**Who needs it and why**
- Electronics factories that move circuit boards between test fixtures, with staff working at the same bench.
- They run the cells themselves and pay for every repair. A failed drive must be exchanged at the cell with hand tools, from a small stock of spares.

**Product**
- A six-axis collaborative robot arm, bolted to a steel table. A middle-priced product.

**Targets**
- Payload 5 kg, with its centre up to 100 mm beyond the tool face.
- Reach 886.5 mm, from the shoulder axis to the centre of the last joint.
- Every axis can turn at least 150° each way where the table leaves room, at 130°/s or more.
- Repeatability ±0.1 mm.
- Mass at most 27 kg, so that two people can place it.
- If power fails, the arm and its load must stay up.
- It must stop on contact with a person. ISO 10218-1 applies.
- None of the arm's own wiring may hang where it can catch a fixture.

**Environment and supply**
- IP54, 0 to 45 °C.
- 48 V DC from the cell's cabinet, about 200 W in use.

**Interfaces**
- Table: four M8 threads on a 148 mm circle, and two 6 mm dowels on the same circle, midway between threads.
- Tool face: ISO 9409-1-50-4-M6.
- Gripper connector: M8, 8 pins, with 12 or 24 V at 0.7 A and four digital lines.
- The cell brings an 8 mm air hose to the gripper.

**Making it**
- 1,500 arms a year.
- We are a robot builder with a machine shop. Castings and mouldings are bought in.
- Tooling money goes first to shapes that repeat within the arm. Assembly and setting are done by hand at benches.

# The design

**1. Loads at full stretch**

I split the reach into a 408 mm upper arm, a 376 mm forearm and a 102.5 mm wrist offset. The tool face lies 94 mm from J6's centre.

The worst pose is level, with the wrist turned so that the load stands furthest out. From J4 that is √(102.5² + 194²) = 219 mm, so the load is 1,003 mm from J2.

- J2: 5 × 9.81 × 1.003 = 49 N m, plus about 70 N m from the arm's own weight (estimate): about 120 N m.
- J3: about 50 N m. J4: about 12 N m (estimates).
- J5: 5 × 9.81 × 0.194 = 9.5 N m, about 10 with the tool end.
- J1 stands upright, and J6 has the load on its axis. Both mainly accelerate.

**2. Two sizes of joint, three of each**

Six different joints would fit the loads best, but the operator would stock six spares. One large size throughout would add about 3 kg at each wrist joint, some 33 kg in all. A small joint at J3 fails, since 50 N m exceeds its 34 N m peak. So J1 to J3 are large and J4 to J6 small. Each is a complete module with gear, motor, brake, encoders and drive.

**3. Gears and motors**

Strain wave gears with a hollow centre leave room for wires. Their crossed roller bearings take the tilting load, to be checked against the supplier's moment rating.

| | Large | Small |
|---|---|---|
| Gear rated / peak | 83 / 207 N m | 9.6 / 34 N m |
| Allowed cycle mean | 140 N m | 14 N m |
| Worst static load | 120 N m | 12 N m |
| Motor need, gear at 70% | 120/121/0.7 = 1.4 N m | 12/101/0.7 = 0.17 N m |
| Motor gives | 2.4 N m | 0.42 N m |
| Joint speed | 150°/s | 180°/s |
| Motor speed | 3,025 rpm | 3,030 rpm |

The motors are rated for 3,800 rpm. J2, J4 and J5 exceed the gears' life rating while held level at full load. A working cycle rarely stays there, but this stays open: turning at 120 N m, J2's gear keeps only (83/120)³ = 33% of its rated life. Life must be worked out from the buyer's working cycle, and a gear that falls short must give way to a larger one, which costs mass in the links.

**4. Four wires through the middle**

With drives in the cabinet, each joint needs 20 wires for phases, Hall sensors, encoders and brake, and 120 would cross J1. With a drive in each module, only 48 V, ground and a CAN pair pass. Slip rings would add wearing contacts, so the wires twist instead, over 147 mm in a large joint and 111 mm in a small one.

A tube that turns with the output keeps them off the fast shaft. It also carries the output encoder's ring to the rear, beside the motor's encoder and the board. One 18-bit count is 2π × 1,003/262,144 = 0.024 mm at the outstretched load.

The air hose stays outside, tied to both arm tubes, and can be changed without opening the arm.

**5. A coupling that opens with a spanner**

Screws driven from inside would mean stripping a joint to remove it. Here hexagon screws stand in one part, their heads pass keyholes in the other, and a twist of 8° or 10° brings them over the slots. A spanner reaches them through a gap round the joint.

- Large: fourteen M4 on a 100 mm circle. At 3.5 kN each and friction 0.12 they hold 14 × 3,500 × 0.12 × 0.05 = 294 N m, against the 207 N m peak.
- Small: ten M3 on 62 mm. At 2 kN each they hold 74 N m, against 34.

A radial shoulder screw sets the angle. A split ring and a rubber band close the gap against dust.

**6. Holding the arm without power**

A spring-applied disc brake needs a coil strong enough to lift its clamping spring. I use a small solenoid that only pulls a 4 mm pin out of a three-toothed wheel and holds it on 1.5 W. Without current a spring throws the pin in.

A rigid wheel would send the blow into the gear, so it slips between dry facings. For a large joint: 0.35 × 2 × 135 N × 16.3 mm = 1.54 N m, or 186 N m at the joint. A shim sets this to 185 ± 10 N m, at least 1.4 times J2's load and under the gear's peak. Small joints slip at 24 ± 2 N m.

The price is play. The wheel may turn almost 120° before a tooth meets the pin, so J2 can drop 1°, or 17 mm at the load, and J3 can add 10 mm and J4 5 mm. That can trap a hand, so each joint must get a second pin, half a tooth pitch from the first, to halve the drop; the blow that is left must be measured. It costs a solenoid, a larger 12 V supply on the board and a new place for the cap screw that stands there. The last two have yet to be worked out: a cap screw's post stands at each of the three angles that would serve, in a small joint right where the solenoid would lie, and two coils pull 2 × 0.67 = 1.33 A where the supply gives 0.8 A.

**7. Links**

The upper arm is a drawn 6061 tube, 86 mm across with a 4 mm wall. At its turned seat the large gear's peak gives 207,000/18,500 = 11 MPa, so stiffness governs. A cast arm would need a long core. The forearm tube is 76 mm across. Both are bonded to turned fittings, with dowels to set the angle.

A cast elbow sets the forearm 121.5 mm beside the upper arm. That leaves 121.5 − 43 − 38 = 40.5 mm between the tubes as the arm folds. A hand can be caught there, so near the fold the software caps J3's speed, and its torque beyond what holds the load, at values to be found by test.

**8. Water and grease**

Sponge in each cap's rim is squeezed from 3 to 2 mm. O-rings lie in the coupling faces, under the clamp rings and in the tool end. Lip seals keep grease in the gear and off the motor.

**Making**

- Housings, 4,500 a year of each size: die-cast A380 with three slides, milled from two sides and drilled from a third, powder coated. Draft on the rear core is 1.2°.
- Caps: moulded PC-ABS, parted along the slanted rim.
- Base and elbow, 1,500 each: gravity die cast A356. The elbow needs a sand core.
- Output flanges and wrist adapter: turned and milled 7075. Clamp rings, tool ring, motor carriers and rear plates: turned 6061.
- Motor carrier: all seats turned in one chucking, so motor and gear share an axis.
- Brake discs and reader spacers: laser-cut.
- Bought: gears, motors, bearings, encoders, solenoids, seals, connectors.

**Assembly and service**

1. Build stator, rotor and rear plate units, and join them in the housing.
2. Add gear, clamp ring and output flange.
3. Fit the brake, measure its slip and choose the shim.
4. Fit wire tube, encoders and board. Thread the bus through with its plugs on.
5. Bond the links.
6. Work outward from the base: feed the wires through the next port (at the base and the tool end, plug them in before closing), twist, locate, tighten, close the gap.
7. Connect under the open caps, then close them.

To exchange a joint, open its cap and its neighbour's, unplug the bus (J1's also ends in the base, J6's in the tool end) and undo its couplings. J2 and J3 also have a ring of socket screws under a rubber cover at the upper arm.

**Check against the brief**

- Payload: static torque met within gear peak and cycle mean. The torque to accelerate, gear life and the gear bearings' tilting load have yet to be worked out, and then to be tested.
- Reach: met, 408 + 376 + 102.5 = 886.5 mm.
- Travel and speed: met, ±175° against 150° and at least 150°/s against 130°/s by the motors' rating, though slower with staff in reach. Over the table J2 must stop about 98° from upright, and near full fold J3 must keep the wrist off the upper arm (at 150° J4's axis is still 376 × sin 30° = 188 mm from the upper arm's). These limits are in software; there are no hard stops. A fault could crush someone, so a safety-rated monitor, reading both encoders, must hold each joint to a speed from which it stops short of them. Both encoders end at the drive board's one controller; a second, with its own way to cut the motor, has yet to be worked out. Wire life under twist to be tested.
- Repeatability: to be tested.
- Mass: met, 24 kg of the 27 kg allowed.
- Power failure: missed. By calculation the pins hold the arm and its load, but only after the drop above, and from full speed J2 runs on about 34° with the load at the wrist (estimate), further with it held out. That can strike someone, so unless a scanner in the cell shows nobody in reach, the software caps speed by the run-on, to be measured at full stretch, and the monitor must enforce that cap; cycles get longer. Friction and solenoid pull to be tested.
- Contact stop: to be tested. Contact is sensed from motor current, since there are no torque sensors. Only the drive board's one controller does so, and a fault in it could let the arm press on, so the monitor must watch for contact too.
- ISO 10218-1: missed as long as the monitor is lacking, and then to be tested.
- Wiring inside: met; only the cabinet's cable runs outside, from the side of the base.
- IP54, temperature and 200 W: to be tested.
- Table face: four holes for M8 and two for 6 mm dowels lie on the 148 mm circle as asked. But the dowel holes have only the general tolerance, ±0.5 mm on their spacing, and may miss the dowels; their drawing needs a fit and a close position before release.
- Tool face: met, four M6 and a 6 mm pin hole on 50 mm, register 63 h8, recess 31.5 H7.
- Gripper connector: met, M8 with 8 pins, four of them digital lines.
- Air hose: 8 mm, tied as above; the slack it needs over each joint's travel has yet to be worked out.
- Gripper supply: designed for 0.8 A; limiting and ramp to be tested. It doesn't block current fed back by the gripper, so the tool board must get a switch that does before release.
- Exchange at the cell: met in layout, with two kinds of joint to stock. Their wire tails differ by place, so the old tail is moved over or a spare is kept. Time to be tested.
- Price: not costed.
- Castings: the feeding of housings and base is unproved until first castings are cut open.

The model below has neither the second pins nor the monitor, and the limits on speed and torque wait for their tests. Each of them holds up the arm's release.

design.py (build123d, millimetres) builds the pieces and their assembly, and ends with product, the parts list, where each made piece names the folder of its shop programs. Its other words: bodies: what moves as one, the first standing still; joins: how the copies of a body hold; joints: a tree, each at 0 in the pose drawn; stops: copies that meet at the end of a range; couples: gears, screws, belts and cables; springs: their two ends; order: each copy with the way it comes from, and how far; show: about six seconds of the product at work; stands: false if it is held, hung or bolted down; mounted: what a wall, door or bench holds; part_of: the larger machine; yearly: how many are made in a year; spec: the ratings, loads, sizes and flows of such a product; drives: what moves each axis; tools: tool points with their payload; harnesses: wires and cables with their ends, holds and runs, cut to length; tolerances: datums, sizes and fits that matter, by piece. Part 1 of 4:

FILE: design.py
"""Six-axis collaborative arm: 5 kg payload, 886.5 mm reach, six joint modules in two sizes."""

import functools
import math
from types import SimpleNamespace

from build123d import *


# ---------------------------------------------------------------- axes
SHOULDER_HEIGHT = 122
SHOULDER_OFFSET = 140.5
UPPER_ARM = 408
ELBOW_OFFSET = 121.5
FOREARM = 376
WRIST_OFFSET = 102.5
TOOL_OFFSET = 94
TRAVEL = 175  # each way from the upright pose; within it the controller keeps the arm off its table, its plug and itself
POSE = (-39, -18, 111, 3, 90, 0)  # J1 to J6, from the upright pose
BASE_TURN = 180  # the socket looks to the rear

# ---------------------------------------------------------------- shop practice
PITCH = {2: 0.4, 2.5: 0.45, 3: 0.5, 4: 0.7, 6: 1, 8: 1.25}
CLEAR = {2: 2.4, 2.5: 2.9, 3: 3.4, 4: 4.5, 8: 9}
SOCKET_HEAD = {2: (3.8, 1.5), 2.5: (4.5, 2), 3: (5.5, 2.5), 4: (7, 3), 8: (13, 6)}  # ISO 4762: head, key
HEX_HEAD = {3: (5.5, 2), 4: (7, 2.8)}  # ISO 4017: flats, height
PAN_HEAD = {2: (4, 1.6), 3: (5.6, 2.4)}  # ISO 7045: head, height
COUNTERBORE = {3: 6, 4: 7.6}
COUNTERSINK, SUNK_HEAD = 2.2, 1.9  # ISO 7046: the cone at the face, and the head, over the thread
SLIP = 0.04  # off a spigot
CLOSE = 0.02  # off a pilot that centres the motor shaft or an encoder ring
TIGHT = 0.04  # on a turned press seat
FREE = 0.4  # off a diameter that must not centre
REGISTER_PLAY = 0.1  # off an anodised spigot that goes in by hand
BOND = 0.15  # off a bonded tube seat
PRESS = 0.01  # on a bearing's journal (k5), off its seat (M6)
LEAD = 0.5  # lead-in chamfer
BREAK, LIP_BREAK = 0.3, 0.25  # broken edge, and that of a thin lip
CORE_DRAFT, POCKET_DRAFT, CAP_DRAFT, BEAD_DRAFT, SKIRT_DRAFT, CAST_DRAFT = 1.2, 1.6, 1.5, 1, 0.6, 2

# ---------------------------------------------------------------- joint modules
# Z is the joint's axis, with the output at -Z and the cap at +Z; the side port looks along +X from the origin.
RIM_SLANT = 15
FLANGE_LIP, FLANGE_LEDGE, RING_LEDGE = 1, 0.7, 0.9  # the sliding ring bridges the spanner gap from ledge to ledge
LOCATING_SCREW, LOCATING_LENGTH, LOCATING_INSET = 2.5, 9, 2.5
LOCATING_SHOULDER, LOCATING_GRIP, LOCATING_HOLE = 3, 5, 3.1  # its ground shoulder clocks the flange to the port
KEYWAY, KEYWAY_DEPTH, KEY_NOTCH, KEY_SEAT = 3.2, 1.5, (1.6, 7), (5, 4.5)  # opposite that screw; the bench fixture takes them to teach a module's zero
FACE_RING, FACE_GROOVE, FACE_DEPTH = 1, 1.4, 0.75  # O-ring in each coupling's face, inside the screws
RIM_BEAD, RIM_BEAD_HEIGHT = 0.5, 2
RIDGE, RIDGE_WIDTH, RIDGE_SETBACK = 0.3, 2, 5  # a fine line round a large housing's front
BEAD_ROUND, BEAD_BLEND = 2.8, 1.2  # top of the cap's bead
CROWN_HEIGHT, CROWN_INSET, NOTCH = 3, 3.5, 8  # a wrist cap's raised top, and the notches for its screws
FACET, FACET_LIFT, FACET_ASIDE, FACET_ANGLE = 78.4, 20, 1, 28  # the cone, square to the rim, that slopes a wrist cap's long side
CROWN_SLOPE = (5.5, 5)  # inside a wrist cap, behind its shoulder: inward, down
SLOPE_ROOT, FACET_ROOT, BOSS_ROOT, NOTCH_ROOT = 4, 2.2, 1.1, 0.8  # radii of its inside corners
SKIRT, SKIRT_WALL, SKIRT_PLAY = 2, 1.3, 0.2  # where the cap laps over the housing
GROOVE_WIDTH, GROOVE_PITCH, GROOVE_DEPTH, GROOVE_ANGLE = 2, 4.5, 0.4, 45  # ribbing on the cap's top
WELL, CAP_WASHER = 6.4, 0.5  # for the cap screws' heads and their sealing washers
GASKET, GASKET_GAP, GASKET_WIDTH = 3, 2, 3  # sponge in the cap's rim: free, squeezed
CORNER_RING, CORNER_SEAT = 1, 1.35  # O-ring in the corner of a spigot, and the chamfer that squeezes it
CORNER_BED = 0.3 * CORNER_SEAT  # the ring's centre from floor and wall
MOUTH_GAP = 0.25  # the clamp ring seats on the gear, and stays this far off the housing
BAND_SEAT, BAND_STRETCH, SLIDER_WALL, SLIDER_SPLIT, RUNNING_GAP = 1.2, 1.7, 1.2, 0.8, 0.3
HUB_PLATE, HUB_SCREW, HUB_SCREW_LENGTH = 3, 2, 6
SLEEVE_HEAD, SLEEVE_SHANK, SLEEVE_RIM, SLEEVE_SQUEEZE = 2, 1.6, 1.5, 0.4
SLEEVE_EDGE, SLEEVE_NECK, SLEEVE_WALL = 1, 2.7, 1
SLEEVE_SLIT = 0.3  # it opens over the wires, whose plugs stay on
NECK_TIE, HOSE_TIE = (1.8, 0.8, (3.2, 2.4, 3.2)), (4.8, 1.3, (8, 5.6, 7.9))  # cable ties: width, thickness, and the head's length, height and width
NECK_TIE_HEIGHT = SLEEVE_HEAD + NECK_TIE[2][2] / 2 + 0.1
BOARD_THICKNESS, CAP_STANDOFF, STANDOFF_STUD, BOARD_HOLE, BOARD_NOTCH = 1.6, 30, 6, 3.2, 8
CAP_ANGLES, BOARD_ANGLES, PLATE_ANGLES = (60, 180, 300), (30, 150, 270), (90, 210, 330)
BRIDGE_TURN = 256  # the motor plug comes out between the encoder and a standoff
PEG, PEG_SETBACK, PEG_PITCH = 1.7, 7.18, 2.5  # holes for a Molex Nano-Fit header
BRAKE_ANGLE, READER_ANGLE, SET_SCREW_ANGLE = 240, 120, 180
TIE_POST, TIE_POST_INSET, TIE_POST_ASIDE = 16, 3, 3  # the bus is tied to it
DOWEL, DOWEL_LENGTH, DOWEL_GRIP, DOWEL_SLIP = 2, 10, 3.5, 2.1
BEARING_WIDTH, BEARING_SECTION, SEAL_WIDTH = 7, 6, 4  # 68 series
PLATE_DEPTH, PLATE_PILOT, PLATE_LIP, PLATE_SCREW_LENGTH = 13, 6, 3, 12
LUG_THICKNESS, BRAKE_LUG, GUIDE_BUSH, PLATE_RECESS = 6, 14, 7, 1.4  # two lugs on the rear plate, for the brake pin's bush and the readers
PRESSURE_PLATE, FRICTION_WASHER, WHEEL_THICKNESS, WHEEL_TEETH, BRAKE_STROKE, PIN_CLEAR = 0.76, 0.6, 1.8, 3, 3, 0.8
TAIL_PLAY, FLATS_PLAY, BRAKE_PIN, BRAKE_SPRINGS = 0.2, 0.15, 4, 3
O_RING, O_RING_GROOVE, O_RING_DEPTH = 1.5, 2.1, 1.15  # face seal of the gear's grease
GEAR_RECESS, CARRIER_SPIGOT, FLANGE_PILOT, CAM_HUB = 2, 1.5, 3.5, 4.5
SPRING_BITE = 0.2  # wave springs are drawn this far into what they press, short of their free height
# At the far end of its stroke the solenoid pulls 1.4 N cold and 1.1 N hot, with 470 and 360 ampere-turns, against 0.6 N of spring.
SOLENOID, SOLENOID_CORNER, SOLENOID_GAP, BRAKE_OHMS = (13, 18, 16), 2.5, 0.2, 18  # it lies sunk in the rear plate
SOLENOID_EARS, SOLENOID_EAR, SOLENOID_EAR_SETBACK, SOLENOID_FOOT = 22.4, 4.4, 8, 2
ARMATURE, ARMATURE_TIP, ARMATURE_CONE, ARMATURE_END, ARMATURE_STOP = 6, 3.2, 3.5, 11, 0.5
RETURN_SPRING, RETURN_BORE, RETURN_SEAT = (1.9, 2.3), 2.6, 4.5  # it lies in the armature
ENCODER_WIDTH, ENCODER_HUB, ENCODER_GAP, RING_GAP, READER, READER_HOLES = 4.5, 2.7, 0.5, 1.21, (8, 16, 4.5), 10.5
READER_PITCH, READER_EDGE, READER_DOWEL_LENGTH = ENCODER_WIDTH + RING_GAP, 2.5, 12  # a spacer sets the readers as far apart as their rings
READER_SCREW_LENGTH, READER_WELL, READER_THREAD, SET_SCREW, SET_SCREW_LENGTH, SET_SCREW_HEIGHT = 12, 2.5, 6.5, 2, 3, 1.5
AIR_GAP, MOTOR_SLOTS, MOTOR_POLES, MAGNET_OVERHANG, HALL_BOARD = 0.6, 18, 20, 2, 1.2

LARGE = SimpleNamespace(
    name="Large", offset=SHOULDER_OFFSET, rated=83, peak=207, speed=150, ratio=121,
    barrel=120, land=118, front=-64, port=67.5, rim=48, blend=2.5, crease=(-35, -62.3, -57),  # crease: at the sides, under the port, opposite
    top=81, cap_wall=2.5, cap_edge=8, bead=7, cap_circle=92, board=106, board_circle=88, standoff=22,  # the motor's socket hangs over the solenoid
    register=113, register_depth=5.5, circle=100, places=16, screw=4, screw_length=16, washer=(8, 0.8), gap=6.5, keyhole=8.6, twist=8, face_ring=88,
    pockets=(16, 19, 42, 46, 55.5), rib=3, boss=7, pocket_corner=2, channel=13, channel_floor=52, window=(20, 38, 33),
    gear=110, gear_length=24.5, gear_circle=102, gear_screws=12, gear_screw_length=40, gear_pilot=86, gear_ring=92, spline=63, clamp=6, output_seal=92,
    output=85, output_circle=77, output_pairs=8, output_split=90 / 8, output_screw_length=14, cam_screw=2.5, cam_screws=6, cam_hub=30, inner_seal=37,
    carrier=95, carrier_flange=5.5, shoulder=6.5, plate=108, plate_top=41, plate_screw=3, lead_slot=(18, 8),
    stator=85, stack=23, winding=5.5, stator_rim=2.2, stator_bore=63, rotor_bore=51, stack_front=-6,
    journal=30, track=28, shaft_seal=35, shaft_bore=17, tail=25, flats=24, circlip=(23.9, 1.2, 3, 4.4), wheel=46, tooth=5, encoder=36,
    bore_ring=(42.8, 1.5, 2.3), shaft_ring=(29.2, 1.5, 2.3),  # flat snap rings of the fixed bearing: groove, thickness, width
    preload=(35, 41.6, 0.5), preload_free=4, preload_fitted=2, preload_force=75,  # wave spring of the floating bearing: bore, outside, strip
    wave=(26, 35, 0.3), wave_free=2.8, wave_fitted=1, wave_force=45, shim=(25, 35, 0.5),  # nested brake springs, and their DIN 988 shim; the wheel slips at 1.54 N m
    tube=16, tube_bore=12, tube_bearing=(15, 21, 4), ring_seat=14, hub=40, hub_circle=32, bundle=3.8, inlet=28, outlet=38, inlet_net="+48V",
    sockets=dict(J3=(40, 338), J4=(30, 312), J5=(33, 228), J6=(32, 165), J7=(33, 78), J8=(27, 50), J9=(28, 200)))  # radius and angle on the board

SMALL = SimpleNamespace(
    name="Small", offset=WRIST_OFFSET, rated=9.6, peak=34, speed=180, ratio=101,
    barrel=79, land=77, front=-45, port=48, rim=33, blend=2.5, crease=(-25, -42.5, -38),
    top=64, cap_wall=2.2, cap_edge=2.8, bead=5, cap_circle=58, board=69, board_circle=55, standoff=20,
    register=72, register_depth=5.5, circle=62, places=12, screw=3, screw_length=14, washer=(6, 0.6), gap=6, keyhole=6.9, twist=10, face_ring=52.5,
    pockets=(10.5, 12.5, 24.5, 27.3, 34.5), rib=2, boss=6, pocket_corner=1.5, channel=9, channel_floor=33.5, window=(13, 24.2, 17),
    gear=70, gear_length=16, gear_circle=64, gear_screws=8, gear_screw_length=30, gear_pilot=51, gear_ring=56, spline=35, clamp=6, output_seal=56,
    output=50, output_circle=44, output_pairs=4, output_split=15, output_screw_length=14, cam_screw=2, cam_screws=4, cam_hub=22, inner_seal=28,
    carrier=59, carrier_flange=4.5, shoulder=6, plate=70, plate_top=27, plate_screw=2.5, lead_slot=(13, 6),
    stator=50, stack=14, winding=4, stator_rim=1.6, stator_bore=35, rotor_bore=26, stack_front=-7,
    journal=20, track=19, shaft_seal=27, shaft_bore=11, tail=17, flats=16, circlip=(16.2, 1, 2.3, 3.8), wheel=30, tooth=3.5, encoder=24,
    bore_ring=(32.6, 1.2, 1.75), shaft_ring=(19.4, 1.2, 1.75),
    preload=(26.4, 31.6, 0.4), preload_free=3, preload_fitted=1.6, preload_force=50,
    wave=(17.4, 24, 0.15), wave_free=2.4, wave_fitted=0.9, wave_force=11, shim=(17, 24, 1),  # the wheel slips at 0.24 N m
    tube=10, tube_bore=7, tube_bearing=(9, 14, 4.5), ring_seat=8.5, hub=28, hub_circle=20, bundle=2.8, inlet=14, outlet=27, inlet_net="+48V_IN",
    sockets=dict(J3=(26, 338), J4=(27, 318), J5=(21, 228), J6=(19, 165), J7=(18.5, 72), J8=(18, 32), J9=(17.5, 197)))

for m in (LARGE, SMALL):  # stations along the axis, from the output to the cap
    m.floor = m.port - m.register_depth
    m.mate = m.port - m.offset
    m.face = m.mate - m.register_depth
    m.lip = m.mate + FLANGE_LIP
    m.back = m.lip + FLANGE_LEDGE
    m.ring = m.lip + m.gap
    m.out = m.ring - 1
    m.pilot_end = m.out + FLANGE_PILOT
    m.hub_end = m.pilot_end - SEAL_WIDTH - BREAK
    m.cam = m.out + CAM_HUB
    m.nose = m.cam + 4
    m.gear_front = m.ring + m.clamp
    m.gear_back = m.gear_front + m.gear_length
    m.carrier_front = m.gear_back - CARRIER_SPIGOT
    m.seat = m.gear_back + m.carrier_flange
    m.room = m.seat + m.shoulder
    m.seal_front = m.carrier_front + 1
    m.preload_floor = m.seal_front + SEAL_WIDTH + 0.5
    m.front_bearing = m.preload_floor + m.preload_fitted
    m.motor_floor = m.front_bearing + BEARING_WIDTH
    m.winding_top = m.stack_front + m.stack + m.winding
    m.plate_front = m.plate_top - PLATE_DEPTH
    m.plate_lip = m.plate_top - PLATE_LIP
    m.rear_bearing = m.plate_lip - BEARING_WIDTH
    m.carrier_end = m.plate_front + PLATE_PILOT
    m.brake_seat = m.plate_top
    m.wheel_front = m.brake_seat + PRESSURE_PLATE + FRICTION_WASHER
    m.wheel_back = m.wheel_front + WHEEL_THICKNESS
    m.wheel_root = m.wheel - 2 * BRAKE_STROKE
    m.pin_z = m.wheel_front + WHEEL_THICKNESS / 2
    m.solenoid_floor = m.pin_z - SOLENOID[2] / 2 - SOLENOID_GAP
    m.wave_seat = m.wheel_back + FRICTION_WASHER + PRESSURE_PLATE
    m.shim_seat = m.wave_seat + m.wave_fitted + (BRAKE_SPRINGS - 1) * m.wave[2]
    m.clip = m.shim_seat + m.shim[2]
    m.motor_ring = m.clip + m.circlip[1]
    m.clip_groove = (m.clip - 0.1, m.motor_ring)
    m.bore_groove = (m.rear_bearing - m.bore_ring[1] - 0.05, m.rear_bearing + 0.05)
    m.shaft_groove = (m.plate_lip - 0.05, m.plate_lip + m.shaft_ring[1] + 0.05)
    m.lug_top = m.motor_ring + (ENCODER_HUB + ENCODER_WIDTH - READER[2]) / 2  # a reader's middle faces the middle of its magnet rim
    m.lug_height = m.lug_top - m.plate_top
    m.shaft_end = m.motor_ring + ENCODER_WIDTH
    m.tail_bearing = m.shaft_end - m.tube_bearing[2]
    m.output_ring = m.shaft_end + RING_GAP
    m.tube_start = m.face + SLEEVE_HEAD + SLEEVE_SHANK + 0.4
    m.tube_end = m.output_ring + ENCODER_WIDTH
    m.board_z = m.plate_top + m.standoff
    m.cap_seat = m.plate_top + CAP_STANDOFF
    m.ledge = m.land - 2 * (BAND_SEAT + SLIDER_WALL)
    m.bearing = m.journal + 2 * BEARING_SECTION
    m.motor_bearing = (m.journal, m.bearing, BEARING_WIDTH)
    m.hub_boss = m.tube + 4
    m.neck = m.bundle + 2 * SLEEVE_WALL
    m.lead_radius = (m.stator + m.stator_bore) / 4 - 0.75
    m.plate_circle = (m.carrier + m.stator) / 2
    m.reader_radius = m.encoder / 2 + ENCODER_GAP
    m.post_radius = m.wheel / 2 + 3.5
    m.reader_back = m.post_radius + READER_EDGE
    m.lug_inside = m.wheel / 2 + PIN_CLEAR
    m.lug_outside = m.lug_inside + LUG_THICKNESS
    m.brake_radius = m.lug_outside + SOLENOID_GAP
    m.flat = m.carrier / 2 + 0.5  # rear plate and board leave the wires a way past
    m.tie_post = (m.flat - TIE_POST_INSET, TIE_POST_ASIDE)
    m.thread = m.screw_length - m.washer[1] - (m.back - m.face) + 1.5 * PITCH[m.screw] + 0.15

# ---------------------------------------------------------------- pins of the plugs
CAN_PINS, PHASE_PINS, BRAKE_PINS = ["CANH", "CANL"], ["PHASE_A", "PHASE_B", "PHASE_C"], ["+12V", "BRAKE_COIL"]
HALL_PINS = ["+3V3", "GND", "HALL_A", "HALL_B", "HALL_C"]
MOTOR_ENCODER_PINS = ["+3V3", "GND", "ENC_A", "ENC_B"]
OUTPUT_ENCODER_PINS = ["+3V3", "GND", "ABS_CS", "ABS_SCK", "ABS_MISO", "ABS_MOSI"]
TOOL_PINS = ["GND", "+VTOOL", "DIO0", "DIO1", "DIO2", "DIO3", "AI0", "AI1"]

# ---------------------------------------------------------------- base
BASE_DIAMETER, BASE_FLANGE, BASE_FILLET, BASE_BREAK = 172, 20, 3, 0.5
BASE_BOLT, BASE_CIRCLE, BASE_SPOT, BASE_DOWEL, BASE_DOWEL_DEPTH = 8, 148, 18, 6, 8
BASE_SEAT, BASE_WASHER = 18.5, 1.6
BASE_ROOM, BASE_FLOOR = 84, 6
EARTH_AT, EARTH_BOSS, EARTH_SEAT, EARTH_SCREW, EARTH_SCREW_LENGTH, EARTH_THREAD, EARTH_LUG = (26, -8), 14, 15, 4, 8, 8.5, 0.8  # earth point on the floor
BASE_TOP = SHOULDER_HEIGHT + LARGE.mate
BLOCK_WIDTH, BLOCK_HEIGHT, BLOCK_FACE = 38, 38, 88
SOCKET_HEIGHT, SOCKET_HOLE, SOCKET_PLATE, SOCKET_SCREWS, SOCKET_FLANGE, SOCKET_BACK, PLUG_LENGTH = 20, 20, 30, 23, 3, 12, 62
PLUG_NUT, PLUG_CLAMP, PLUG_CLAMP_SCREWS = 30, (25, 10, 9), 19  # fluted ring nut, and the saddle that grips the cable
SOCKET_GASKET, SOCKET_GAP = 1, 0.8  # free and squeezed

# ---------------------------------------------------------------- links
UPPER_TUBE, UPPER_WALL = 86, 4
FORE_TUBE, FORE_WALL = 76, 4
UPPER_SEAT, FORE_SEAT = 85.5, 68.5  # the drawn tubes are turned where they are bonded
UPPER_DOWEL, FORE_DOWEL, ADAPTER_DOWEL, ADAPTER_DOWEL_PROUD = 40.8, 36.1, 2, 1.5  # a dowel clocks each bond: two radii, and a distance from the shoulder
COLLAR_FLOOR, COLLAR_SEAT, COLLAR_SLEEVE, COLLAR_HEIGHT, COLLAR_SCREW_LENGTH = 3, 8, 92, 27, 16
COVER_TIERS = ((118, 5.5), (114.5, 12), (105, 17.5), (101, 18.5), (97.5, 25.5), (89, 31))  # two arcs: diameter, height over the port's floor
COVER_ROOM, COVER_STRETCH = ((110, 12), (98, 18), (93.5, 26.5)), 0.6
ELBOW_FACE = ELBOW_OFFSET + LARGE.mate
ELBOW_END, ELBOW_WALL, ELBOW_THROAT, ELBOW_RING, ELBOW_NECK = 80, 5, 84, 18, 65
ELBOW_FILLET = 3  # inside, where the wall meets the screw ring and the neck
ELBOW_INSIDE, ELBOW_OUTSIDE = (0.7, 0.8), (0.6, 0.7)  # fullness of the two curves of the bend, toward J3 and toward the tube
TRIM_WIDTH, ELBOW_LAP, TUBE_LAP, SLEEVE_BORE, ADAPTER_NECK, ADAPTER_BORE = 3, 18, 25, 60, 53, 42
ADAPTER_SHOULDER = SMALL.ring + 1
FORE_TUBE_START = ELBOW_END + TRIM_WIDTH
FORE_TUBE_LENGTH = FOREARM - WRIST_OFFSET - ADAPTER_SHOULDER - FORE_TUBE_START
UPPER_TUBE_START = LARGE.floor + COLLAR_FLOOR
UPPER_TUBE_LENGTH = UPPER_ARM - 2 * UPPER_TUBE_START
HOSE = 8
UPPER_TIE, FORE_TIE = (265, 235), (140, 0)  # where the hose is tied: from the link's first joint, and the angle round its tube

# ---------------------------------------------------------------- tool end, in the coordinates of J6's output
TOOL_SEAM = SMALL.mate - 10
TOOL_SPIGOT_DEPTH, TOOL_RING_BORE, TOOL_RING_CIRCLE, TOOL_RING_SCREW_LENGTH, TOOL_RING_THREAD = 3, 46, 62, 12, 5.5
TOOL_SEAM_BEVEL = 0.5
TOOL_ROOM, TOOL_FLOOR, TOOL_RING_NECK = 55, -80, 1.4
TOOL_SEAT = TOOL_SEAM - TOOL_SPIGOT_DEPTH
TOOL_REGISTER, TOOL_STEP, TOOL_RECESS, TOOL_RECESS_DEPTH = 63, 6.5, 31.5, 6  # ISO 9409-1-50-4-M6
TOOL_CIRCLE, TOOL_THREAD, TOOL_THREAD_DEPTH, TOOL_PIN, TOOL_PIN_DEPTH = 50, 6, 9, 6, 7  # ISO 9409-1-50-4-M6
TOOL_BOARD, TOOL_BOARD_CIRCLE, TOOL_SPACER, TOOL_BOARD_THREAD, TOOL_INLET = 52, 43, 3, 4.2, 22
TOOL_SOCKET_Z, TOOL_SOCKET, TOOL_SOCKET_PITCH, TOOL_SOCKET_SPOT, TOOL_SOCKET_FACE, TOOL_SOCKET_LENGTH = -73, 8, 0.5, 12, 37.5, 6
TOOL_CAP, TOOL_CAP_END = 11.5, 13


# ================================================================ features that many pieces share
UP = (Align.CENTER, Align.CENTER, Align.MIN)
DOWN = (Align.CENTER, Align.CENTER, Align.MAX)


def slope(angle):
    return math.tan(math.radians(angle))


def polar(radius, angle):
    return radius * math.cos(math.radians(angle)), radius * math.sin(math.radians(angle))


def on_circle(diameter, angles):
    return [polar(diameter / 2, a) for a in angles]


def spaced(count, start=0.0):
    return [start + k * 360 / count for k in range(count)]


def pair(radius, apart, angle):
    """Two points that far apart, across the ray at that angle."""
    return [polar(math.hypot(radius, apart / 2), angle + side * math.degrees(math.atan2(apart / 2, radius))) for side in (-1, 1)]


def frame(origin, x, z):
    return Plane(origin, x_dir=x, z_dir=z).location


def on_top(points, z):
    return [Pos(x, y, z) for x, y in points]


def underneath(points, z):
    return [Pos(x, y, z) * Rot(180, 0, 0) for x, y in points]


def radial(radius, z, angle=0):
    return Rot(0, 0, angle) * Pos(radius, 0, z) * Rot(0, 90, 0)


def corners(profile):
    """A profile of (diameter, z) or (diameter, z, chamfer) as plain (radius, z) points."""
    points, out = [Vector(p[0] / 2, p[1]) for p in profile], []
    for k, p in enumerate(profile):
        beside = (points[k - 1], points[(k + 1) % len(points)])
        out += [points[k] + (q - points[k]).normalized() * p[2] for q in beside] if len(p) > 2 else [points[k]]
    return [(p.X, p.Y) for p in out]


def turned(profile, mode=Mode.ADD):
    """Revolves a profile about Z."""
    with BuildSketch(Plane.XZ) as section:
        Polygon(*corners(profile), align=None)
    revolve(section.sketch, Axis.Z, mode=mode)


def annulus(bore, outside, start, end):
    return [(bore, start), (outside, start), (outside, end), (bore, end)]


def round_piece(profile):
    with BuildPart() as piece:
        turned(profile)
    return piece.part


def drilled(diameter, depth):
    Cylinder(diameter / 2, depth, align=DOWN, mode=Mode.SUBTRACT)


def drill_depth(size, depth):
    return depth + 1.5 * PITCH[size] + 0.1


def tapped(size, depth):
    """A blind thread, with the tap drill's hole below it."""
    drilled(size, depth)
    drilled(size - PITCH[size], drill_depth(size, depth))


def reamed(diameter, depth):
    """A blind hole for a pin, with the drill's hole below it."""
    drilled(diameter, depth)
    drilled(diameter - 0.2, depth + 1)


def counterbored(size, depth):
    drilled(COUNTERBORE[size], size + BREAK)
    drilled(CLEAR[size], depth)


def countersunk(size, depth):
    Cone(0, COUNTERSINK * size / 2, COUNTERSINK * size / 2, align=DOWN, mode=Mode.SUBTRACT)
    drilled(CLEAR[size], depth)


# ================================================================ hole patterns
def coupling_angles(m):
    """Even steps, less the two places where a port meets the ends of its barrel."""
    return [a for a in spaced(m.places) if a % 180]


def coupling_holes(m):
    return on_circle(m.circle, coupling_angles(m))


def keyhole_mouths(m):
    return on_circle(m.circle, [a + m.twist for a in coupling_angles(m)])


def open_port_holes(m):
    """The port's threads that lie so near the barrel's inside that they pass its wall."""
    return [p for p in coupling_holes(m) if math.hypot(m.floor - drill_depth(m.screw, m.thread) - 1, p[1]) < (room_radius(m, p[0]) if p[0] > 0 else m.gear / 2) + 1]


def gear_holes(m):
    return on_circle(m.gear_circle, spaced(m.gear_screws, 180 / m.gear_screws))


def output_holes(m):
    return on_circle(m.output_circle, [a + side * m.output_split for a in spaced(m.output_pairs, 180 / m.output_pairs) for side in (-1, 1)])


def hub_holes(m):
    return on_circle(m.hub_circle, spaced(4))


def cam_holes(m):
    return on_circle((m.track + m.shaft_bore) / 2, spaced(m.cam_screws))


def plate_holes(m):
    return on_circle(m.plate_circle, PLATE_ANGLES)


def cap_holes(m):
    return on_circle(m.cap_circle, CAP_ANGLES)


def board_holes(m):
    return on_circle(m.board_circle, BOARD_ANGLES)


def solenoid_holes(m):
    return pair(m.brake_radius + SOLENOID_EAR_SETBACK, SOLENOID_EARS, BRAKE_ANGLE)


def reader_dowels(m):
    return pair(m.post_radius, READER_HOLES, READER_ANGLE)


def reader_holes(m):
    return [polar(m.post_radius, READER_ANGLE)]


def brake_frame(m, radius):
    return radial(radius, m.pin_z, BRAKE_ANGLE)


BASE_PORT = Pos(0, 0, BASE_TOP - LARGE.register_depth)
ELBOW_PORT = Pos(0, 0, ELBOW_FACE - LARGE.register_depth) * Rot(0, 0, 180)
BASE_HOLES = on_circle(BASE_CIRCLE, spaced(4, 45))
BASE_DOWELS = on_circle(BASE_CIRCLE, spaced(2))
SOCKET_HOLES = [(x * SOCKET_SCREWS / 2, y * SOCKET_SCREWS / 2) for x, y in ((1, 1), (-1, 1), (-1, -1), (1, -1))]
SOCKET_FRAME = frame((0, -BLOCK_FACE, SOCKET_HEIGHT), (1, 0, 0), (0, -1, 0))
SOCKET_PLACE = SOCKET_FRAME * Pos(0, 0, SOCKET_GAP)
TOOL_HOLES = on_circle(TOOL_CIRCLE, spaced(4, 45))
TOOL_RING_HOLES = on_circle(TOOL_RING_CIRCLE, spaced(12, 15))
TOOL_BOARD_HOLES = on_circle(TOOL_BOARD_CIRCLE, spaced(3, 90))
TOOL_RING_DOWEL = on_circle(TOOL_RING_CIRCLE, [0])
ADAPTER_DOWEL_FRAME = radial((FORE_SEAT - BOND) / 2, ADAPTER_SHOULDER + ADAPTER_DOWEL)


def port_frame(m):
    """On the floor of the side port: Z looks out, X toward the cap."""
    return frame((m.floor, 0, 0), (0, 0, 1), (1, 0, 0))


def locating_frame(m):
    """The locating screw's seat, from a port's floor."""
    return radial(m.land / 2, m.register_depth - LOCATING_INSET)


def cut_port(m, at):
    """The female half of a coupling, with its floor at that place: register, screw circle and the locating screw's hole."""
    mouth = m.register_depth
    add(at * round_piece([(0, 0), (m.register, 0), (m.register, mouth - LEAD), (m.register + 2 * LEAD, mouth), (0, mouth)]), mode=Mode.SUBTRACT)
    with Locations(*[at * p for p in on_top(coupling_holes(m), 0)]):
        tapped(m.screw, m.thread)
    with Locations(at * locating_frame(m) * Pos(0, 0, 1)):
        drilled(LOCATING_HOLE, (m.land - m.register) / 2 + 2)


def cut_key_seat(m, at):
    with BuildSketch(Plane(at)) as seat:
        with Locations((-m.circle / 2, 0)):
            RectangleRounded(*KEY_SEAT, KEYWAY / 2)
    extrude(seat.sketch, -KEYWAY_DEPTH, mode=Mode.SUBTRACT)


def locating_depths(m):
    """Of the shoulder's bore and of the thread, in a spigot."""
    wall = (m.land - m.register) / 2
    return LOCATING_GRIP - wall + 0.5, LOCATING_LENGTH - wall + 1


def cut_locating_thread(m, floor):
    bore, depth = locating_depths(m)
    with Locations(radial(m.register / 2, floor + m.register_depth - LOCATING_INSET)):
        drilled(LOCATING_SHOULDER, bore)
        tapped(LOCATING_SCREW, depth)


def cut_face_groove(m, face):
    turned(annulus(m.face_ring - FACE_GROOVE, m.face_ring + FACE_GROOVE, face, face + FACE_DEPTH), Mode.SUBTRACT)


def cut_keyholes(m):
    """The male half of a coupling: the screw heads pass the wide ends, and a short twist brings them over the slots."""
    with BuildSketch(Plane.XY.offset(m.face)) as keyholes:
        for (x, y), (u, v) in zip(coupling_holes(m), keyhole_mouths(m)):
            SlotCenterPoint(((x + u) / 2, (y + v) / 2), (x, y), CLEAR[m.screw])
        with Locations(*keyhole_mouths(m)):
            Circle(m.keyhole / 2)
    extrude(keyholes.sketch, m.back - m.face, dir=(0, 0, 1), mode=Mode.SUBTRACT)
    cut_locating_thread(m, m.face)
    cut_face_groove(m, m.face)


def coupling_rim(m):
    """Spigot and lip of a keyhole flange. The spigot's face seats, and the lip stays just clear of the port."""
    return [(m.register - REGISTER_PLAY, m.face, LEAD), (m.register - REGISTER_PLAY, m.mate + 0.15), (m.land, m.mate + 0.15, LIP_BREAK), (m.land, m.lip, LIP_BREAK), (m.ledge, m.lip), (m.ledge, m.back)]


# ================================================================ housing and cap
def rim_plane(m, lift=0.0):
    return Plane((0, 0, m.rim + lift), x_dir=(0, 1, 0), z_dir=(-slope(RIM_SLANT), 0, 1))


def room_radius(m, z):
    """Inside of the barrel behind the shoulder; the wall is 2.5 at the rim's highest point."""
    return m.barrel / 2 - 2.5 - (m.rim + slope(RIM_SLANT) * m.barrel / 2 - z) * slope(CORE_DRAFT)


def crease_line(m, diameter, lift=0.0, level=None):
    """The arched crease round the barrel, or a level circle drawn the same way."""
    side, near, far = m.crease
    height = lambda c: side + ((near + far) / 2 - side) * c * c + (near - far) / 2 * c + lift if level is None else level
    points = [Vector(*polar(diameter / 2, a), height(math.cos(math.radians(a)))) for a in spaced(24, 180)]
    return Wire([Edge.make_spline(points, periodic=True, parameters=list(range(25)))])


def rim_bead(m):
    with BuildPart() as bead:
        Cylinder(m.barrel / 2 + RIM_BEAD, m.top, rotation=(0, 0, 180), align=UP)
        split(bisect_by=rim_plane(m, -RIM_BEAD_HEIGHT), keep=Keep.TOP)
        chamfer(bead.edges().filter_by(GeomType.ELLIPSE), 0.8 * RIM_BEAD)
    return bead.part


def barrel_and_port(m, stock=0.0):
    """The solid T with its slanted rim; stock lies on the front and on the port's face."""
    with Locations((0, 0, m.front - stock)):
        Cylinder(m.barrel / 2, m.top - m.front, rotation=(0, 0, 180), align=UP)
    add(rim_bead(m))
    split(bisect_by=rim_plane(m), keep=Keep.BOTTOM)
    Cylinder(m.land / 2, m.port + stock, rotation=(0, 90, 0), align=UP)


def crease_and_blend(m, tee):
    """Steps the barrel down to its front land along the crease, and blends the port into it."""
    outside, inside = m.barrel + 0.6, m.land - 0.6
    with BuildPart() as step:
        add(Solid.make_loft([crease_line(m, outside, level=m.front - 20), crease_line(m, outside, 0.45), crease_line(m, inside, -1.95), crease_line(m, inside, level=m.front - 15)], ruled=True))
        Cylinder(m.land / 2, m.barrel, rotation=(0, 0, 180), align=DOWN, mode=Mode.SUBTRACT)
    add(step.part, mode=Mode.SUBTRACT)
    on_both = lambda p: abs(math.hypot(p.X, p.Y) - m.barrel / 2) + abs(math.hypot(p.Y, p.Z) - m.land / 2) < 0.01
    fillet([e for e in tee.edges() if on_both(e @ 0.5)], m.blend)
    if m is LARGE:
        z, root = m.front + RIDGE_SETBACK, m.land - 2 * RIDGE
        add(Rot(0, 0, 180) * round_piece([(root, z - RIDGE_WIDTH), (m.land + 2 * RIDGE, z), (root, z + RIDGE_WIDTH)]))


def housing_skin(m, stock):
    with BuildPart() as skin:
        barrel_and_port(m, stock)
        crease_and_blend(m, skin)
    return skin.part


def housing_room(m):
    """What the rear core forms: the room behind the shoulder, less the pad that floors the wire channel."""
    with BuildPart() as room:
        turned([(0, m.room), (2 * room_radius(m, m.room), m.room), (2 * room_radius(m, m.top), m.top), (0, m.top)])
        fillet(room.edges().filter_by(GeomType.CIRCLE).sort_by(Axis.Z)[0], 1.5)
        with BuildSketch(Plane.XY.offset(m.room - 1)):
            with Locations((m.channel_floor - 2.7, 0)):
                RectangleRounded(20, m.channel + 6, 2.5, align=(Align.MIN, Align.CENTER))
        extrude(amount=m.window[0] - 3 - m.room, taper=CORE_DRAFT, mode=Mode.SUBTRACT)
    return room.part


def port_pockets(m):
    """What the side core forms: two rings of pockets between the ribs, down to the barrel, and the wires' channel and window."""
    centre, *rings = m.pockets
    start, end, width = m.window
    top = Plane(port_frame(m)).offset(1)
    with BuildPart() as pockets:
        with BuildSketch(top) as cells:
            for inner, outer, rib in ((*rings[2:], m.boss), (*rings[:2], m.rib)):
                Circle(outer)
                Circle(inner, mode=Mode.SUBTRACT)
                with PolarLocations((inner + outer) / 2, m.places):
                    Rectangle(outer - inner + 2, rib, mode=Mode.SUBTRACT)
            fillet(cells.vertices(), m.pocket_corner)
            Circle(centre)
        extrude(amount=0.7 * m.floor, dir=(-1, 0, 0), taper=POCKET_DRAFT)
        Cylinder(m.barrel / 2 - 0.3, 2 * m.barrel, rotation=(0, 0, 180), mode=Mode.SUBTRACT)
        with BuildSketch(top) as way:
            with Locations(((start + end) / 2, 0)):
                Rectangle(end - start, width)
            with Locations((m.room + 2, 0)):
                Rectangle(start - m.room, m.channel, align=(Align.MIN, Align.CENTER))
            fillet(way.vertices(), 1.5)
        extrude(amount=m.floor + 1 - m.channel_floor, dir=(-1, 0, 0), taper=POCKET_DRAFT + 1)
    return pockets.part


def housing_bores(m):
    """Mouth for the clamp ring and its O-ring, seat of gear and motor carrier, and the way through the shoulder."""
    chamfer = CORNER_SEAT - MOUTH_GAP
    return [(0, m.front), (m.register + 2 * chamfer, m.front), (m.register, m.front + chamfer), (m.register, m.gear_front + 0.5), (m.gear + 2 * LEAD, m.gear_front + 0.5),
            (m.gear, m.gear_front + 0.5 + LEAD), (m.gear, m.seat), (m.carrier + FREE, m.seat), (m.carrier + FREE, m.room + 1), (0, m.room + 1)]


def housing(m):
    with BuildPart() as casting:
        barrel_and_port(m)
        add(housing_room(m), mode=Mode.SUBTRACT)
        add(port_pockets(m), mode=Mode.SUBTRACT)
        turned(housing_bores(m), Mode.SUBTRACT)
        with Locations(*underneath(gear_holes(m), m.seat)):
            drilled(m.screw, m.shoulder + 0.5)
        cut_port(m, port_frame(m))
        cut_key_seat(m, port_frame(m))
        for hole in on_top(open_port_holes(m), 0):
            with Locations(port_frame(m) * hole):
                drilled(m.screw, m.thread + 4.5)
        crease_and_blend(m, casting)
    return casting.part


def cap_diameter(m, z):
    return m.barrel - 2 * (z - m.rim + slope(RIM_SLANT) * m.barrel / 4) * slope(CAP_DRAFT)


def facet_cone(m, wall=0.0):
    across = lambda z: FACET - 2 * wall / math.cos(math.radians(FACET_ANGLE)) - 2 * z * slope(FACET_ANGLE)
    cone = round_piece([(0, -m.barrel), (across(-m.barrel), -m.barrel), (across(m.rim), m.rim), (0, m.rim)])
    return rim_plane(m, FACET_LIFT).location * Pos(0, FACET_ASIDE) * Rot(0, 0, -90) * cone


def cap_crown(m, wall=0.0):
    """The cap's wall and top; with a wall, the room in them. A wrist cap has a shoulder round its top, and a facet down its long side."""
    across, top = lambda z: cap_diameter(m, z) - 2 * wall, m.top - wall
    tiers = [(0, 0, top)] if m is LARGE else [(0, 0, top - CROWN_HEIGHT), (2 * CROWN_INSET, top - CROWN_HEIGHT, top)]
    with BuildPart() as crown:
        for less, start, end in tiers:
            turned([(0, start), (across(start) - less, start), (across(end) - less, end), (0, end)])
            fillet(crown.edges().filter_by(GeomType.CIRCLE).sort_by(Axis.Z)[-1], m.cap_edge - wall)
        if m is SMALL:
            add(facet_cone(m, wall), mode=Mode.INTERSECT)
    return crown.part


def cap_wells(m, floor, wider=0.0):
    """Round the screws' heads; on a wrist cap they are open to the side, and rounded at the floor."""
    with BuildPart() as wells:
        with BuildSketch(Plane.XY.offset(floor)):
            if m is LARGE:
                with Locations(*cap_holes(m)):
                    Circle((WELL + wider) / 2)
            else:
                for angle in CAP_ANGLES:
                    SlotCenterPoint(polar(m.barrel / 2, angle), polar(m.cap_circle / 2, angle), NOTCH + wider)
        extrude(amount=10, dir=(0, 0, 1), taper=-CAP_DRAFT)
        if m is SMALL and not wider:
            fillet(wells.edges().group_by(Axis.Z)[0], NOTCH_ROOT)
    return wells.part


def crown_room(m):
    """The room under the top, round the three screw bosses. In a wrist cap it slopes behind the shoulder, and every corner is rounded."""
    across, top = lambda z: cap_diameter(m, z) - 2 * m.cap_wall, m.top - m.cap_wall
    bosses, (inward, down) = cap_wells(m, m.cap_seat, 1.6 * m.cap_wall), CROWN_SLOPE
    if m is LARGE:
        return cap_crown(m, m.cap_wall) - bosses
    with BuildPart() as room:
        with BuildSketch(Plane.XZ) as section:
            Polygon(*corners([(0, 0), (across(0), 0), (across(top - down), top - down), (across(top) - 2 * inward, top), (0, top)]), align=None)
            fillet([v for v in section.vertices() if v.X > 1 and v.Y > 1], SLOPE_ROOT)
        revolve(axis=Axis.Z)
        add(facet_cone(m, m.cap_wall), mode=Mode.INTERSECT)
        fillet(room.edges(Select.NEW), FACET_ROOT)
        add(bosses, mode=Mode.SUBTRACT)
        fillet(room.edges(Select.NEW), BOSS_ROOT)
    return room.part


def cap_outside(m):
    """The cap as the cavity forms it: crown, bead along the slanted rim, ribbing and screw wells."""
    bead = lambda z: m.barrel + 2 * (RIM_BEAD + SKIRT_PLAY + SKIRT_WALL) - 2 * (z - m.rim) * slope(BEAD_DRAFT)
    field = cap_diameter(m, m.top) / 2 - m.cap_edge - (1 if m is LARGE else CROWN_INSET + 1)
    with BuildPart() as cap:
        turned([(0, 0), (bead(0), 0), (bead(m.top), m.top), (0, m.top)])
        split(bisect_by=rim_plane(m, m.bead), keep=Keep.BOTTOM)
        fillet(cap.edges().filter_by(GeomType.ELLIPSE), BEAD_ROUND)
        add(cap_crown(m))
        fillet(cap.edges(Select.NEW).sort_by(SortBy.LENGTH)[-1], BEAD_BLEND)
        split(bisect_by=rim_plane(m, -SKIRT), keep=Keep.TOP)
        with BuildSketch(Plane.XY.offset(m.top)):
            count = int((field - GROOVE_WIDTH) / GROOVE_PITCH)
            with Locations(*[Rot(0, 0, GROOVE_ANGLE) * Pos(k * GROOVE_PITCH, 0) for k in range(-count, count + 1)]):
                Rectangle(GROOVE_WIDTH, m.barrel)
            Circle(field, mode=Mode.INTERSECT)
            with Locations(*cap_holes(m)):
                Circle((WELL if m is LARGE else NOTCH) / 2 + 2, mode=Mode.SUBTRACT)
        extrude(amount=-GROOVE_DEPTH, mode=Mode.SUBTRACT)
        add(cap_wells(m, m.cap_seat + m.cap_wall), mode=Mode.SUBTRACT)
        with Locations(*on_top(cap_holes(m), m.cap_seat + m.cap_wall)):
            drilled(CLEAR[3], m.cap_wall)
    return cap.part


def cap_room(m):
    """What the cap's core forms: the room round the three wells, and the step that presses the gasket onto the housing's rim."""
    skirt = lambda z: m.barrel + 2 * (RIM_BEAD + SKIRT_PLAY) + 2 * (m.rim + slope(RIM_SLANT) * m.barrel / 2 - z) * slope(SKIRT_DRAFT)
    with BuildPart() as step:
        turned([(0, 0), (skirt(0), 0), (skirt(m.top), m.top), (0, m.top)])
        split(bisect_by=rim_plane(m).offset(GASKET_GAP), keep=Keep.BOTTOM)
    with BuildPart() as room:
        add(crown_room(m))
        add(step.part)
    return room.part


def cap(m):
    with BuildPart() as shell:
        add(cap_outside(m))
        add(cap_room(m), mode=Mode.SUBTRACT)
    return shell.part


def cap_gasket(m):
    """Flat, to the ellipse of the slanted rim."""
    with BuildPart() as gasket:
        with BuildSketch():
            for radius, mode in ((m.barrel / 2, Mode.ADD), (m.barrel / 2 - GASKET_WIDTH, Mode.SUBTRACT)):
                Ellipse(radius, radius / math.cos(math.radians(RIM_SLANT)), mode=mode)
        extrude(amount=GASKET)
    return gasket.part


# ================================================================ output side
def output_flange_profile(m):
    pilot = m.spline + 1 - SLIP
    return [(m.hub, m.face, BREAK), *coupling_rim(m), (m.output + 2, m.back), (m.output + 2, m.out, BREAK), (pilot, m.out), (pilot, m.pilot_end, LEAD),
            (m.inner_seal, m.pilot_end, LEAD), (m.inner_seal, m.hub_end), (m.hub_boss, m.hub_end, BREAK), (m.hub_boss, m.face + HUB_PLATE, LEAD), (m.hub, m.face + HUB_PLATE)]


def keyway_end(m):
    return m.face_ring / 2 + FACE_GROOVE + KEYWAY / 2


def output_flange(m):
    with BuildPart() as flange:
        turned(output_flange_profile(m))
        cut_keyholes(m)
        with BuildSketch(Plane.XY.offset(m.face)):
            SlotCenterPoint((-m.register / 2, 0), (-keyway_end(m), 0), KEYWAY)
        extrude(amount=KEYWAY_DEPTH, dir=(0, 0, 1), mode=Mode.SUBTRACT)
        with BuildSketch(Plane.XY.offset(m.face)):
            with Locations((KEY_NOTCH[0] - m.register / 2, 0)):
                RectangleRounded(2 * KEYWAY, KEY_NOTCH[1], KEYWAY / 2, align=(Align.MAX, Align.CENTER))
        extrude(amount=m.register_depth - LEAD, mode=Mode.SUBTRACT)
        with Locations(*underneath(output_holes(m), m.face)):
            counterbored(m.screw, m.out - m.face)
        with Locations(*underneath(hub_holes(m), m.face + HUB_PLATE)):
            tapped(HUB_SCREW, HUB_SCREW_LENGTH - HUB_PLATE + 1)
    return flange.part


def clamp_ring_profile(m):
    ledge, rim, spigot = m.ledge - SLIP, m.ring - RING_LEDGE, m.register - REGISTER_PLAY
    return [(m.output + 1, m.ring, BREAK), (m.ledge - 2, m.ring), (m.ledge - 2, rim), (ledge, rim), (ledge, m.ring), (m.land, m.ring, BREAK),
            (m.land, m.front - MOUTH_GAP, BREAK), (spigot, m.front - MOUTH_GAP), (spigot, m.gear_front, BREAK),
            (m.output_seal, m.gear_front, LEAD), (m.output_seal, m.gear_front - SEAL_WIDTH - 0.3), (m.output + 1, m.gear_front - SEAL_WIDTH - 0.3)]


def clamp_ring(m):
    with BuildPart() as ring:
        turned(clamp_ring_profile(m))
        with Locations(*underneath(gear_holes(m), m.ring)):
            counterbored(m.screw, m.clamp)
    return ring.part


def wire_hub_profile(m):
    head, boss, seat = m.tube_bore + 2 * SLEEVE_RIM + FREE, m.hub_boss - SLIP, m.tube_bearing[0]
    return [(head, m.face, BREAK), (m.hub - FREE, m.face, BREAK), (m.hub - FREE, m.face + HUB_PLATE, LEAD), (boss, m.face + HUB_PLATE), (boss, m.hub_end, LEAD),
            (seat, m.hub_end, BREAK), (seat, m.tube_start), (m.tube_bore, m.tube_start), (m.tube_bore, m.face + SLEEVE_HEAD), (head, m.face + SLEEVE_HEAD)]


def wire_hub(m):
    with BuildPart() as hub:
        turned(wire_hub_profile(m))
        with Locations(*underneath(hub_holes(m), m.face)):
            countersunk(HUB_SCREW, HUB_PLATE)
    return hub.part


def wire_tube_profile(m):
    """Turned at both ends: a press seat for the hub; a journal, and a seat and shoulder for the output's encoder ring."""
    foot, journal, seat = m.tube_bearing[0] + TIGHT, m.tube_bearing[0] - CLOSE, m.ring_seat - CLOSE
    return [(m.tube_bore, m.tube_start, BREAK), (foot, m.tube_start, BREAK), (foot, m.hub_end + 1), (m.tube, m.hub_end + 1), (m.tube, m.tail_bearing - 2), (journal, m.tail_bearing - 2),
            (journal, m.output_ring), (seat, m.output_ring), (seat, m.tube_end, BREAK), (m.tube_bore, m.tube_end, BREAK)]


def wire_tube(m):
    return round_piece(wire_tube_profile(m))


def wire_sleeve_profile(m):
    head, shank = m.tube_bore + 2 * SLEEVE_RIM, m.tube_bore + SLEEVE_SQUEEZE
    return [(m.bundle, -SLEEVE_SHANK, BREAK), (shank, -SLEEVE_SHANK, BREAK), (shank, 0), (head, 0), (head, SLEEVE_EDGE), (m.neck, NECK_TIE_HEIGHT - NECK_TIE[0] / 2),
            (m.neck, SLEEVE_HEAD + SLEEVE_NECK), (m.bundle, SLEEVE_HEAD + SLEEVE_NECK, LEAD)]


def wire_sleeve(m):
    """Its seat and the tie round its neck close the slit, so that it grips the wires."""
    with BuildPart() as sleeve:
        turned(wire_sleeve_profile(m))
        Box(m.hub, SLEEVE_SLIT, m.hub, align=(Align.MAX, Align.CENTER, Align.CENTER), mode=Mode.SUBTRACT)
    return sleeve.part


def band_profile(m):
    """As moulded; stretched over the sliding ring, it comes level with the barrel."""
    return annulus(m.land - 2 * BAND_SEAT - BAND_STRETCH, m.land, 0, m.gap - RUNNING_GAP)


def band(m):
    return round_piece(band_profile(m))


def sliding_ring(m):
    """Split, so that it springs over the flange's lip; the band presses it onto both ledges, and it slides on the clamp ring's."""
    with BuildPart() as ring:
        turned(annulus(m.ledge, m.land - 2 * BAND_SEAT, 0, m.gap - RUNNING_GAP))
        Box(m.land, SLIDER_SPLIT, 2 * m.gap, align=(Align.MIN, Align.CENTER, Align.CENTER), mode=Mode.SUBTRACT)
    return ring.part

# ================================================================ motor and brake
def motor_carrier_profile(m):
    """Its spigot centres it in the gear, and its rim is free of the housing. The front bearing floats in it."""
    spigot, rim, seat = m.gear_pilot - CLOSE, m.gear - FREE, m.bearing + CLOSE / 2
    return [(m.track + 1, m.carrier_front), (spigot, m.carrier_front, BREAK), (spigot, m.gear_back), (rim, m.gear_back), (rim, m.seat, LEAD), (m.carrier, m.seat), (m.carrier, m.carrier_end, BREAK),
            (m.stator + SLIP, m.carrier_end, BREAK), (m.stator + SLIP, m.stack_front), (m.stator - 2, m.stack_front), (m.stator - 2, m.motor_floor), (seat, m.motor_floor, LEAD),
            (seat, m.preload_floor), (m.shaft_seal, m.preload_floor, BREAK), (m.shaft_seal, m.seal_front), (m.track + 1, m.seal_front)]


PLATE_THREAD = PLATE_SCREW_LENGTH - PLATE_DEPTH + PLATE_PILOT + 1


def motor_carrier(m):
    with BuildPart() as carrier:
        turned(motor_carrier_profile(m))
        turned(annulus(m.gear_ring - O_RING_GROOVE, m.gear_ring + O_RING_GROOVE, m.gear_back, m.gear_back + O_RING_DEPTH), Mode.SUBTRACT)
        with Locations(*on_top(plate_holes(m), m.carrier_end)):
            tapped(m.plate_screw, PLATE_THREAD)
        with Locations(*underneath(gear_holes(m), m.gear_back)):
            drilled(CLEAR[m.screw], m.carrier_flange)
    return carrier.part


def rear_plate_profile(m):
    """With the whole collar from which the two lugs are left. The rear bearing is fixed between the lip and a snap ring."""
    seat, pilot = m.bearing + CLOSE / 2, m.stator + SLIP - CLOSE
    return [(seat, m.plate_front, BREAK), (pilot, m.plate_front, LEAD), (pilot, m.carrier_end), (m.plate, m.carrier_end, BREAK), (m.plate, m.plate_top, LEAD),
            (2 * m.lug_outside, m.plate_top), (2 * m.lug_outside, m.lug_top, BREAK), (2 * m.lug_inside, m.lug_top, BREAK), (2 * m.lug_inside, m.plate_top - PLATE_RECESS),
            (m.bearing - 5, m.plate_top - PLATE_RECESS, BREAK), (m.bearing - 5, m.plate_lip), (seat, m.plate_lip)]


LUGS = ((BRAKE_ANGLE, BRAKE_LUG), (READER_ANGLE, READER[1]))


def rear_plate(m):
    with BuildPart() as plate:
        turned(rear_plate_profile(m))
        turned(annulus(m.bearing - 1, m.bore_ring[0], *m.bore_groove), Mode.SUBTRACT)
        with BuildSketch(Plane.XY.offset(m.plate_top)):
            Circle(m.lug_outside + 1)
            for angle, width in LUGS:
                Rectangle(m.plate, width, rotation=angle, align=(Align.MIN, Align.CENTER), mode=Mode.SUBTRACT)
        extrude(amount=m.lug_height, mode=Mode.SUBTRACT)
        with BuildSketch(Plane.XY.offset(m.solenoid_floor)):
            with PolarLocations(m.brake_radius, 1, BRAKE_ANGLE):
                RectangleRounded(m.plate / 2, SOLENOID[1] + 2 * SOLENOID_GAP, SOLENOID_CORNER, align=(Align.MIN, Align.CENTER))
        extrude(amount=SOLENOID[2], mode=Mode.SUBTRACT)
        with Locations(brake_frame(m, m.brake_radius)):
            drilled(GUIDE_BUSH, LUG_THICKNESS + 1)
        split(bisect_by=Plane.YZ.offset(m.flat), keep=Keep.BOTTOM)
        with BuildSketch(Plane.XY.offset(m.plate_top)):
            with PolarLocations(m.lead_radius, 2):  # phase leads and Hall leads
                SlotOverall(*m.lead_slot, rotation=90)
        extrude(amount=-PLATE_DEPTH, mode=Mode.SUBTRACT)
        with Locations(*on_top(plate_holes(m), m.plate_top)):
            drilled(CLEAR[m.plate_screw], PLATE_DEPTH)
        with Locations(*on_top([*cap_holes(m), *board_holes(m), m.tie_post], m.plate_top)):
            drilled(3, PLATE_DEPTH)
        with Locations(*on_top(solenoid_holes(m), m.plate_top)):
            tapped(2, 5)
        with Locations(*on_top(reader_holes(m), m.lug_top)):
            tapped(2, READER_THREAD)
        with Locations(*on_top(reader_dowels(m), m.lug_top)):
            reamed(DOWEL, DOWEL_GRIP)
    return plate.part


def motor_shaft_profile(m):
    """The seal's track is smaller than the journal, so the front bearing passes over it freely."""
    journal, shoulder, rotor = m.journal + PRESS, m.journal + 3, m.stack_front - MAGNET_OVERHANG
    rotor_end, track, tail, seat = rotor + m.stack + 2 * MAGNET_OVERHANG, m.track - CLOSE, m.tail - SLIP, m.tube_bearing[1] - PRESS
    return [(m.shaft_bore, m.nose), (track, m.nose, 0.8), (track, m.front_bearing - 1), (journal, m.front_bearing - BREAK), (journal, m.motor_floor), (shoulder, m.motor_floor),
            (shoulder, rotor - 2), (m.rotor_bore + 2, rotor - 2, BREAK), (m.rotor_bore + 2, rotor), (m.rotor_bore - SLIP, rotor), (m.rotor_bore - SLIP, rotor_end, LEAD),
            (shoulder, rotor_end), (shoulder, m.rear_bearing), (journal, m.rear_bearing), (journal, m.brake_seat, BREAK), (tail, m.brake_seat), (tail, m.shaft_end, BREAK),
            (seat, m.shaft_end, BREAK), (seat, m.tail_bearing), (seat - 1.6, m.tail_bearing), (seat - 1.6, m.tail_bearing - 0.5), (m.shaft_bore, m.tail_bearing - 0.5)]


def motor_shaft(m):
    with BuildPart() as shaft:
        turned(motor_shaft_profile(m))
        turned(annulus(m.circlip[0], m.tail + 1, *m.clip_groove), Mode.SUBTRACT)  # DIN 471 groove
        turned(annulus(m.shaft_ring[0], m.journal + 1, *m.shaft_groove), Mode.SUBTRACT)
        with Locations((0, 0, m.brake_seat)), PolarLocations(m.flats / 2, 2):
            Box(1, m.tail, m.tail, align=(Align.MIN, Align.CENTER, Align.MIN), mode=Mode.SUBTRACT)  # flats that drive the pressure plates
        with Locations(*underneath(cam_holes(m), m.nose)):
            tapped(m.cam_screw, 5)
    return shaft.part


def brake_wheel(m):
    with BuildPart() as wheel:
        with BuildSketch() as star:
            Circle(m.wheel_root / 2)
            with PolarLocations(m.wheel / 2, WHEEL_TEETH, start_angle=180 / WHEEL_TEETH):
                Rectangle(3 * BRAKE_STROKE, m.tooth)
            Circle(m.wheel / 2, mode=Mode.INTERSECT)
            fillet(star.vertices(), 0.8)
            Circle((m.tail + TAIL_PLAY) / 2, mode=Mode.SUBTRACT)
        extrude(amount=WHEEL_THICKNESS)
    return wheel.part


def friction_washer(m):
    return round_piece(annulus(m.tail + TAIL_PLAY, m.wheel_root, 0, FRICTION_WASHER))


def pressure_plate(m):
    with BuildPart() as plate:
        with BuildSketch() as eye:
            Circle((m.tail + TAIL_PLAY) / 2)
            Rectangle(m.flats + FLATS_PLAY, 2 * m.tail, mode=Mode.INTERSECT)
        Cylinder(m.wheel_root / 2, PRESSURE_PLATE, align=UP)
        extrude(eye.sketch, PRESSURE_PLATE, mode=Mode.SUBTRACT)
    return plate.part


def make_reader_spacer():
    with BuildPart() as spacer:
        with BuildSketch():
            RectangleRounded(2 * READER_EDGE, READER[1], 1)
            Circle(CLEAR[2] / 2, mode=Mode.SUBTRACT)
            with GridLocations(0, READER_HOLES, 1, 2):
                Circle(CLEAR[DOWEL] / 2, mode=Mode.SUBTRACT)
        extrude(amount=READER_PITCH - READER[2])
    return spacer.part


def drive_board(m):
    with BuildPart() as board:
        with BuildSketch():
            Circle(m.board / 2)
            with Locations((m.flat, 0)):
                Rectangle(10, m.board, align=(Align.MIN, Align.CENTER), mode=Mode.SUBTRACT)
            with Locations(*[Rot(0, 0, a) * Pos(m.cap_circle / 2 + 5, 0) for a in CAP_ANGLES]):
                SlotCenterToCenter(10, BOARD_NOTCH, mode=Mode.SUBTRACT)
            Circle(m.tube_bore / 2, mode=Mode.SUBTRACT)
            with Locations(*board_holes(m)):
                Circle(BOARD_HOLE / 2, mode=Mode.SUBTRACT)
            if m is SMALL:
                with Locations(*[Pos(polar(*m.sockets["J5"])) * Rot(0, 0, BRIDGE_TURN) * Pos(side * PEG_PITCH, PEG_SETBACK) for side in (-1, 1)]):
                    Circle(PEG / 2, mode=Mode.SUBTRACT)
        extrude(amount=BOARD_THICKNESS)
    return board.part


# ================================================================ base
def base_casting(stock=0.0):
    """Flange, neck and socket block with their draft; stock lies on the foot, the top and the block's face."""
    lean, top = 2 * slope(CAST_DRAFT), BASE_TOP + stock
    neck = LARGE.land + lean * (BASE_TOP - LARGE.register_depth - BASE_FLANGE)
    with BuildPart() as block:
        with BuildSketch(Plane.XY.offset(-2)):
            with Locations((0, -BLOCK_FACE - 3)):
                RectangleRounded(BLOCK_WIDTH + 3, 42, 5, align=(Align.CENTER, Align.MIN))
        extrude(amount=BLOCK_HEIGHT + 2, taper=CAST_DRAFT)
        fillet(block.edges().group_by(Axis.Z)[-1], 2)
    with BuildPart() as casting:
        turned([(0, -2), (BASE_DIAMETER + 2 * lean, -2), (BASE_DIAMETER - lean * BASE_FLANGE, BASE_FLANGE), (neck, BASE_FLANGE), (neck - lean * (top - BASE_FLANGE), top),
                (BASE_ROOM + lean * stock, top), (BASE_ROOM - lean * (BASE_TOP - BASE_FLOOR), BASE_FLOOR), (0, BASE_FLOOR)])
        fillet(casting.edges().filter_by(GeomType.CIRCLE).filter_by_position(Axis.Z, BASE_FLOOR - 1, BASE_FLANGE + 1), BASE_FILLET)
        add(block.part)
        with Locations((*EARTH_AT, EARTH_SEAT + stock)):
            Cone(EARTH_BOSS / 2 + (EARTH_SEAT - 1) * slope(CAST_DRAFT), EARTH_BOSS / 2 - stock * slope(CAST_DRAFT), EARTH_SEAT - 1 + stock, align=DOWN)
        split(bisect_by=Plane.XY.offset(-stock), keep=Keep.TOP)
    return casting.part


def faced_base():
    with BuildPart() as base:
        add(base_casting())
        split(bisect_by=Plane(SOCKET_FRAME), keep=Keep.BOTTOM)
    return base.part
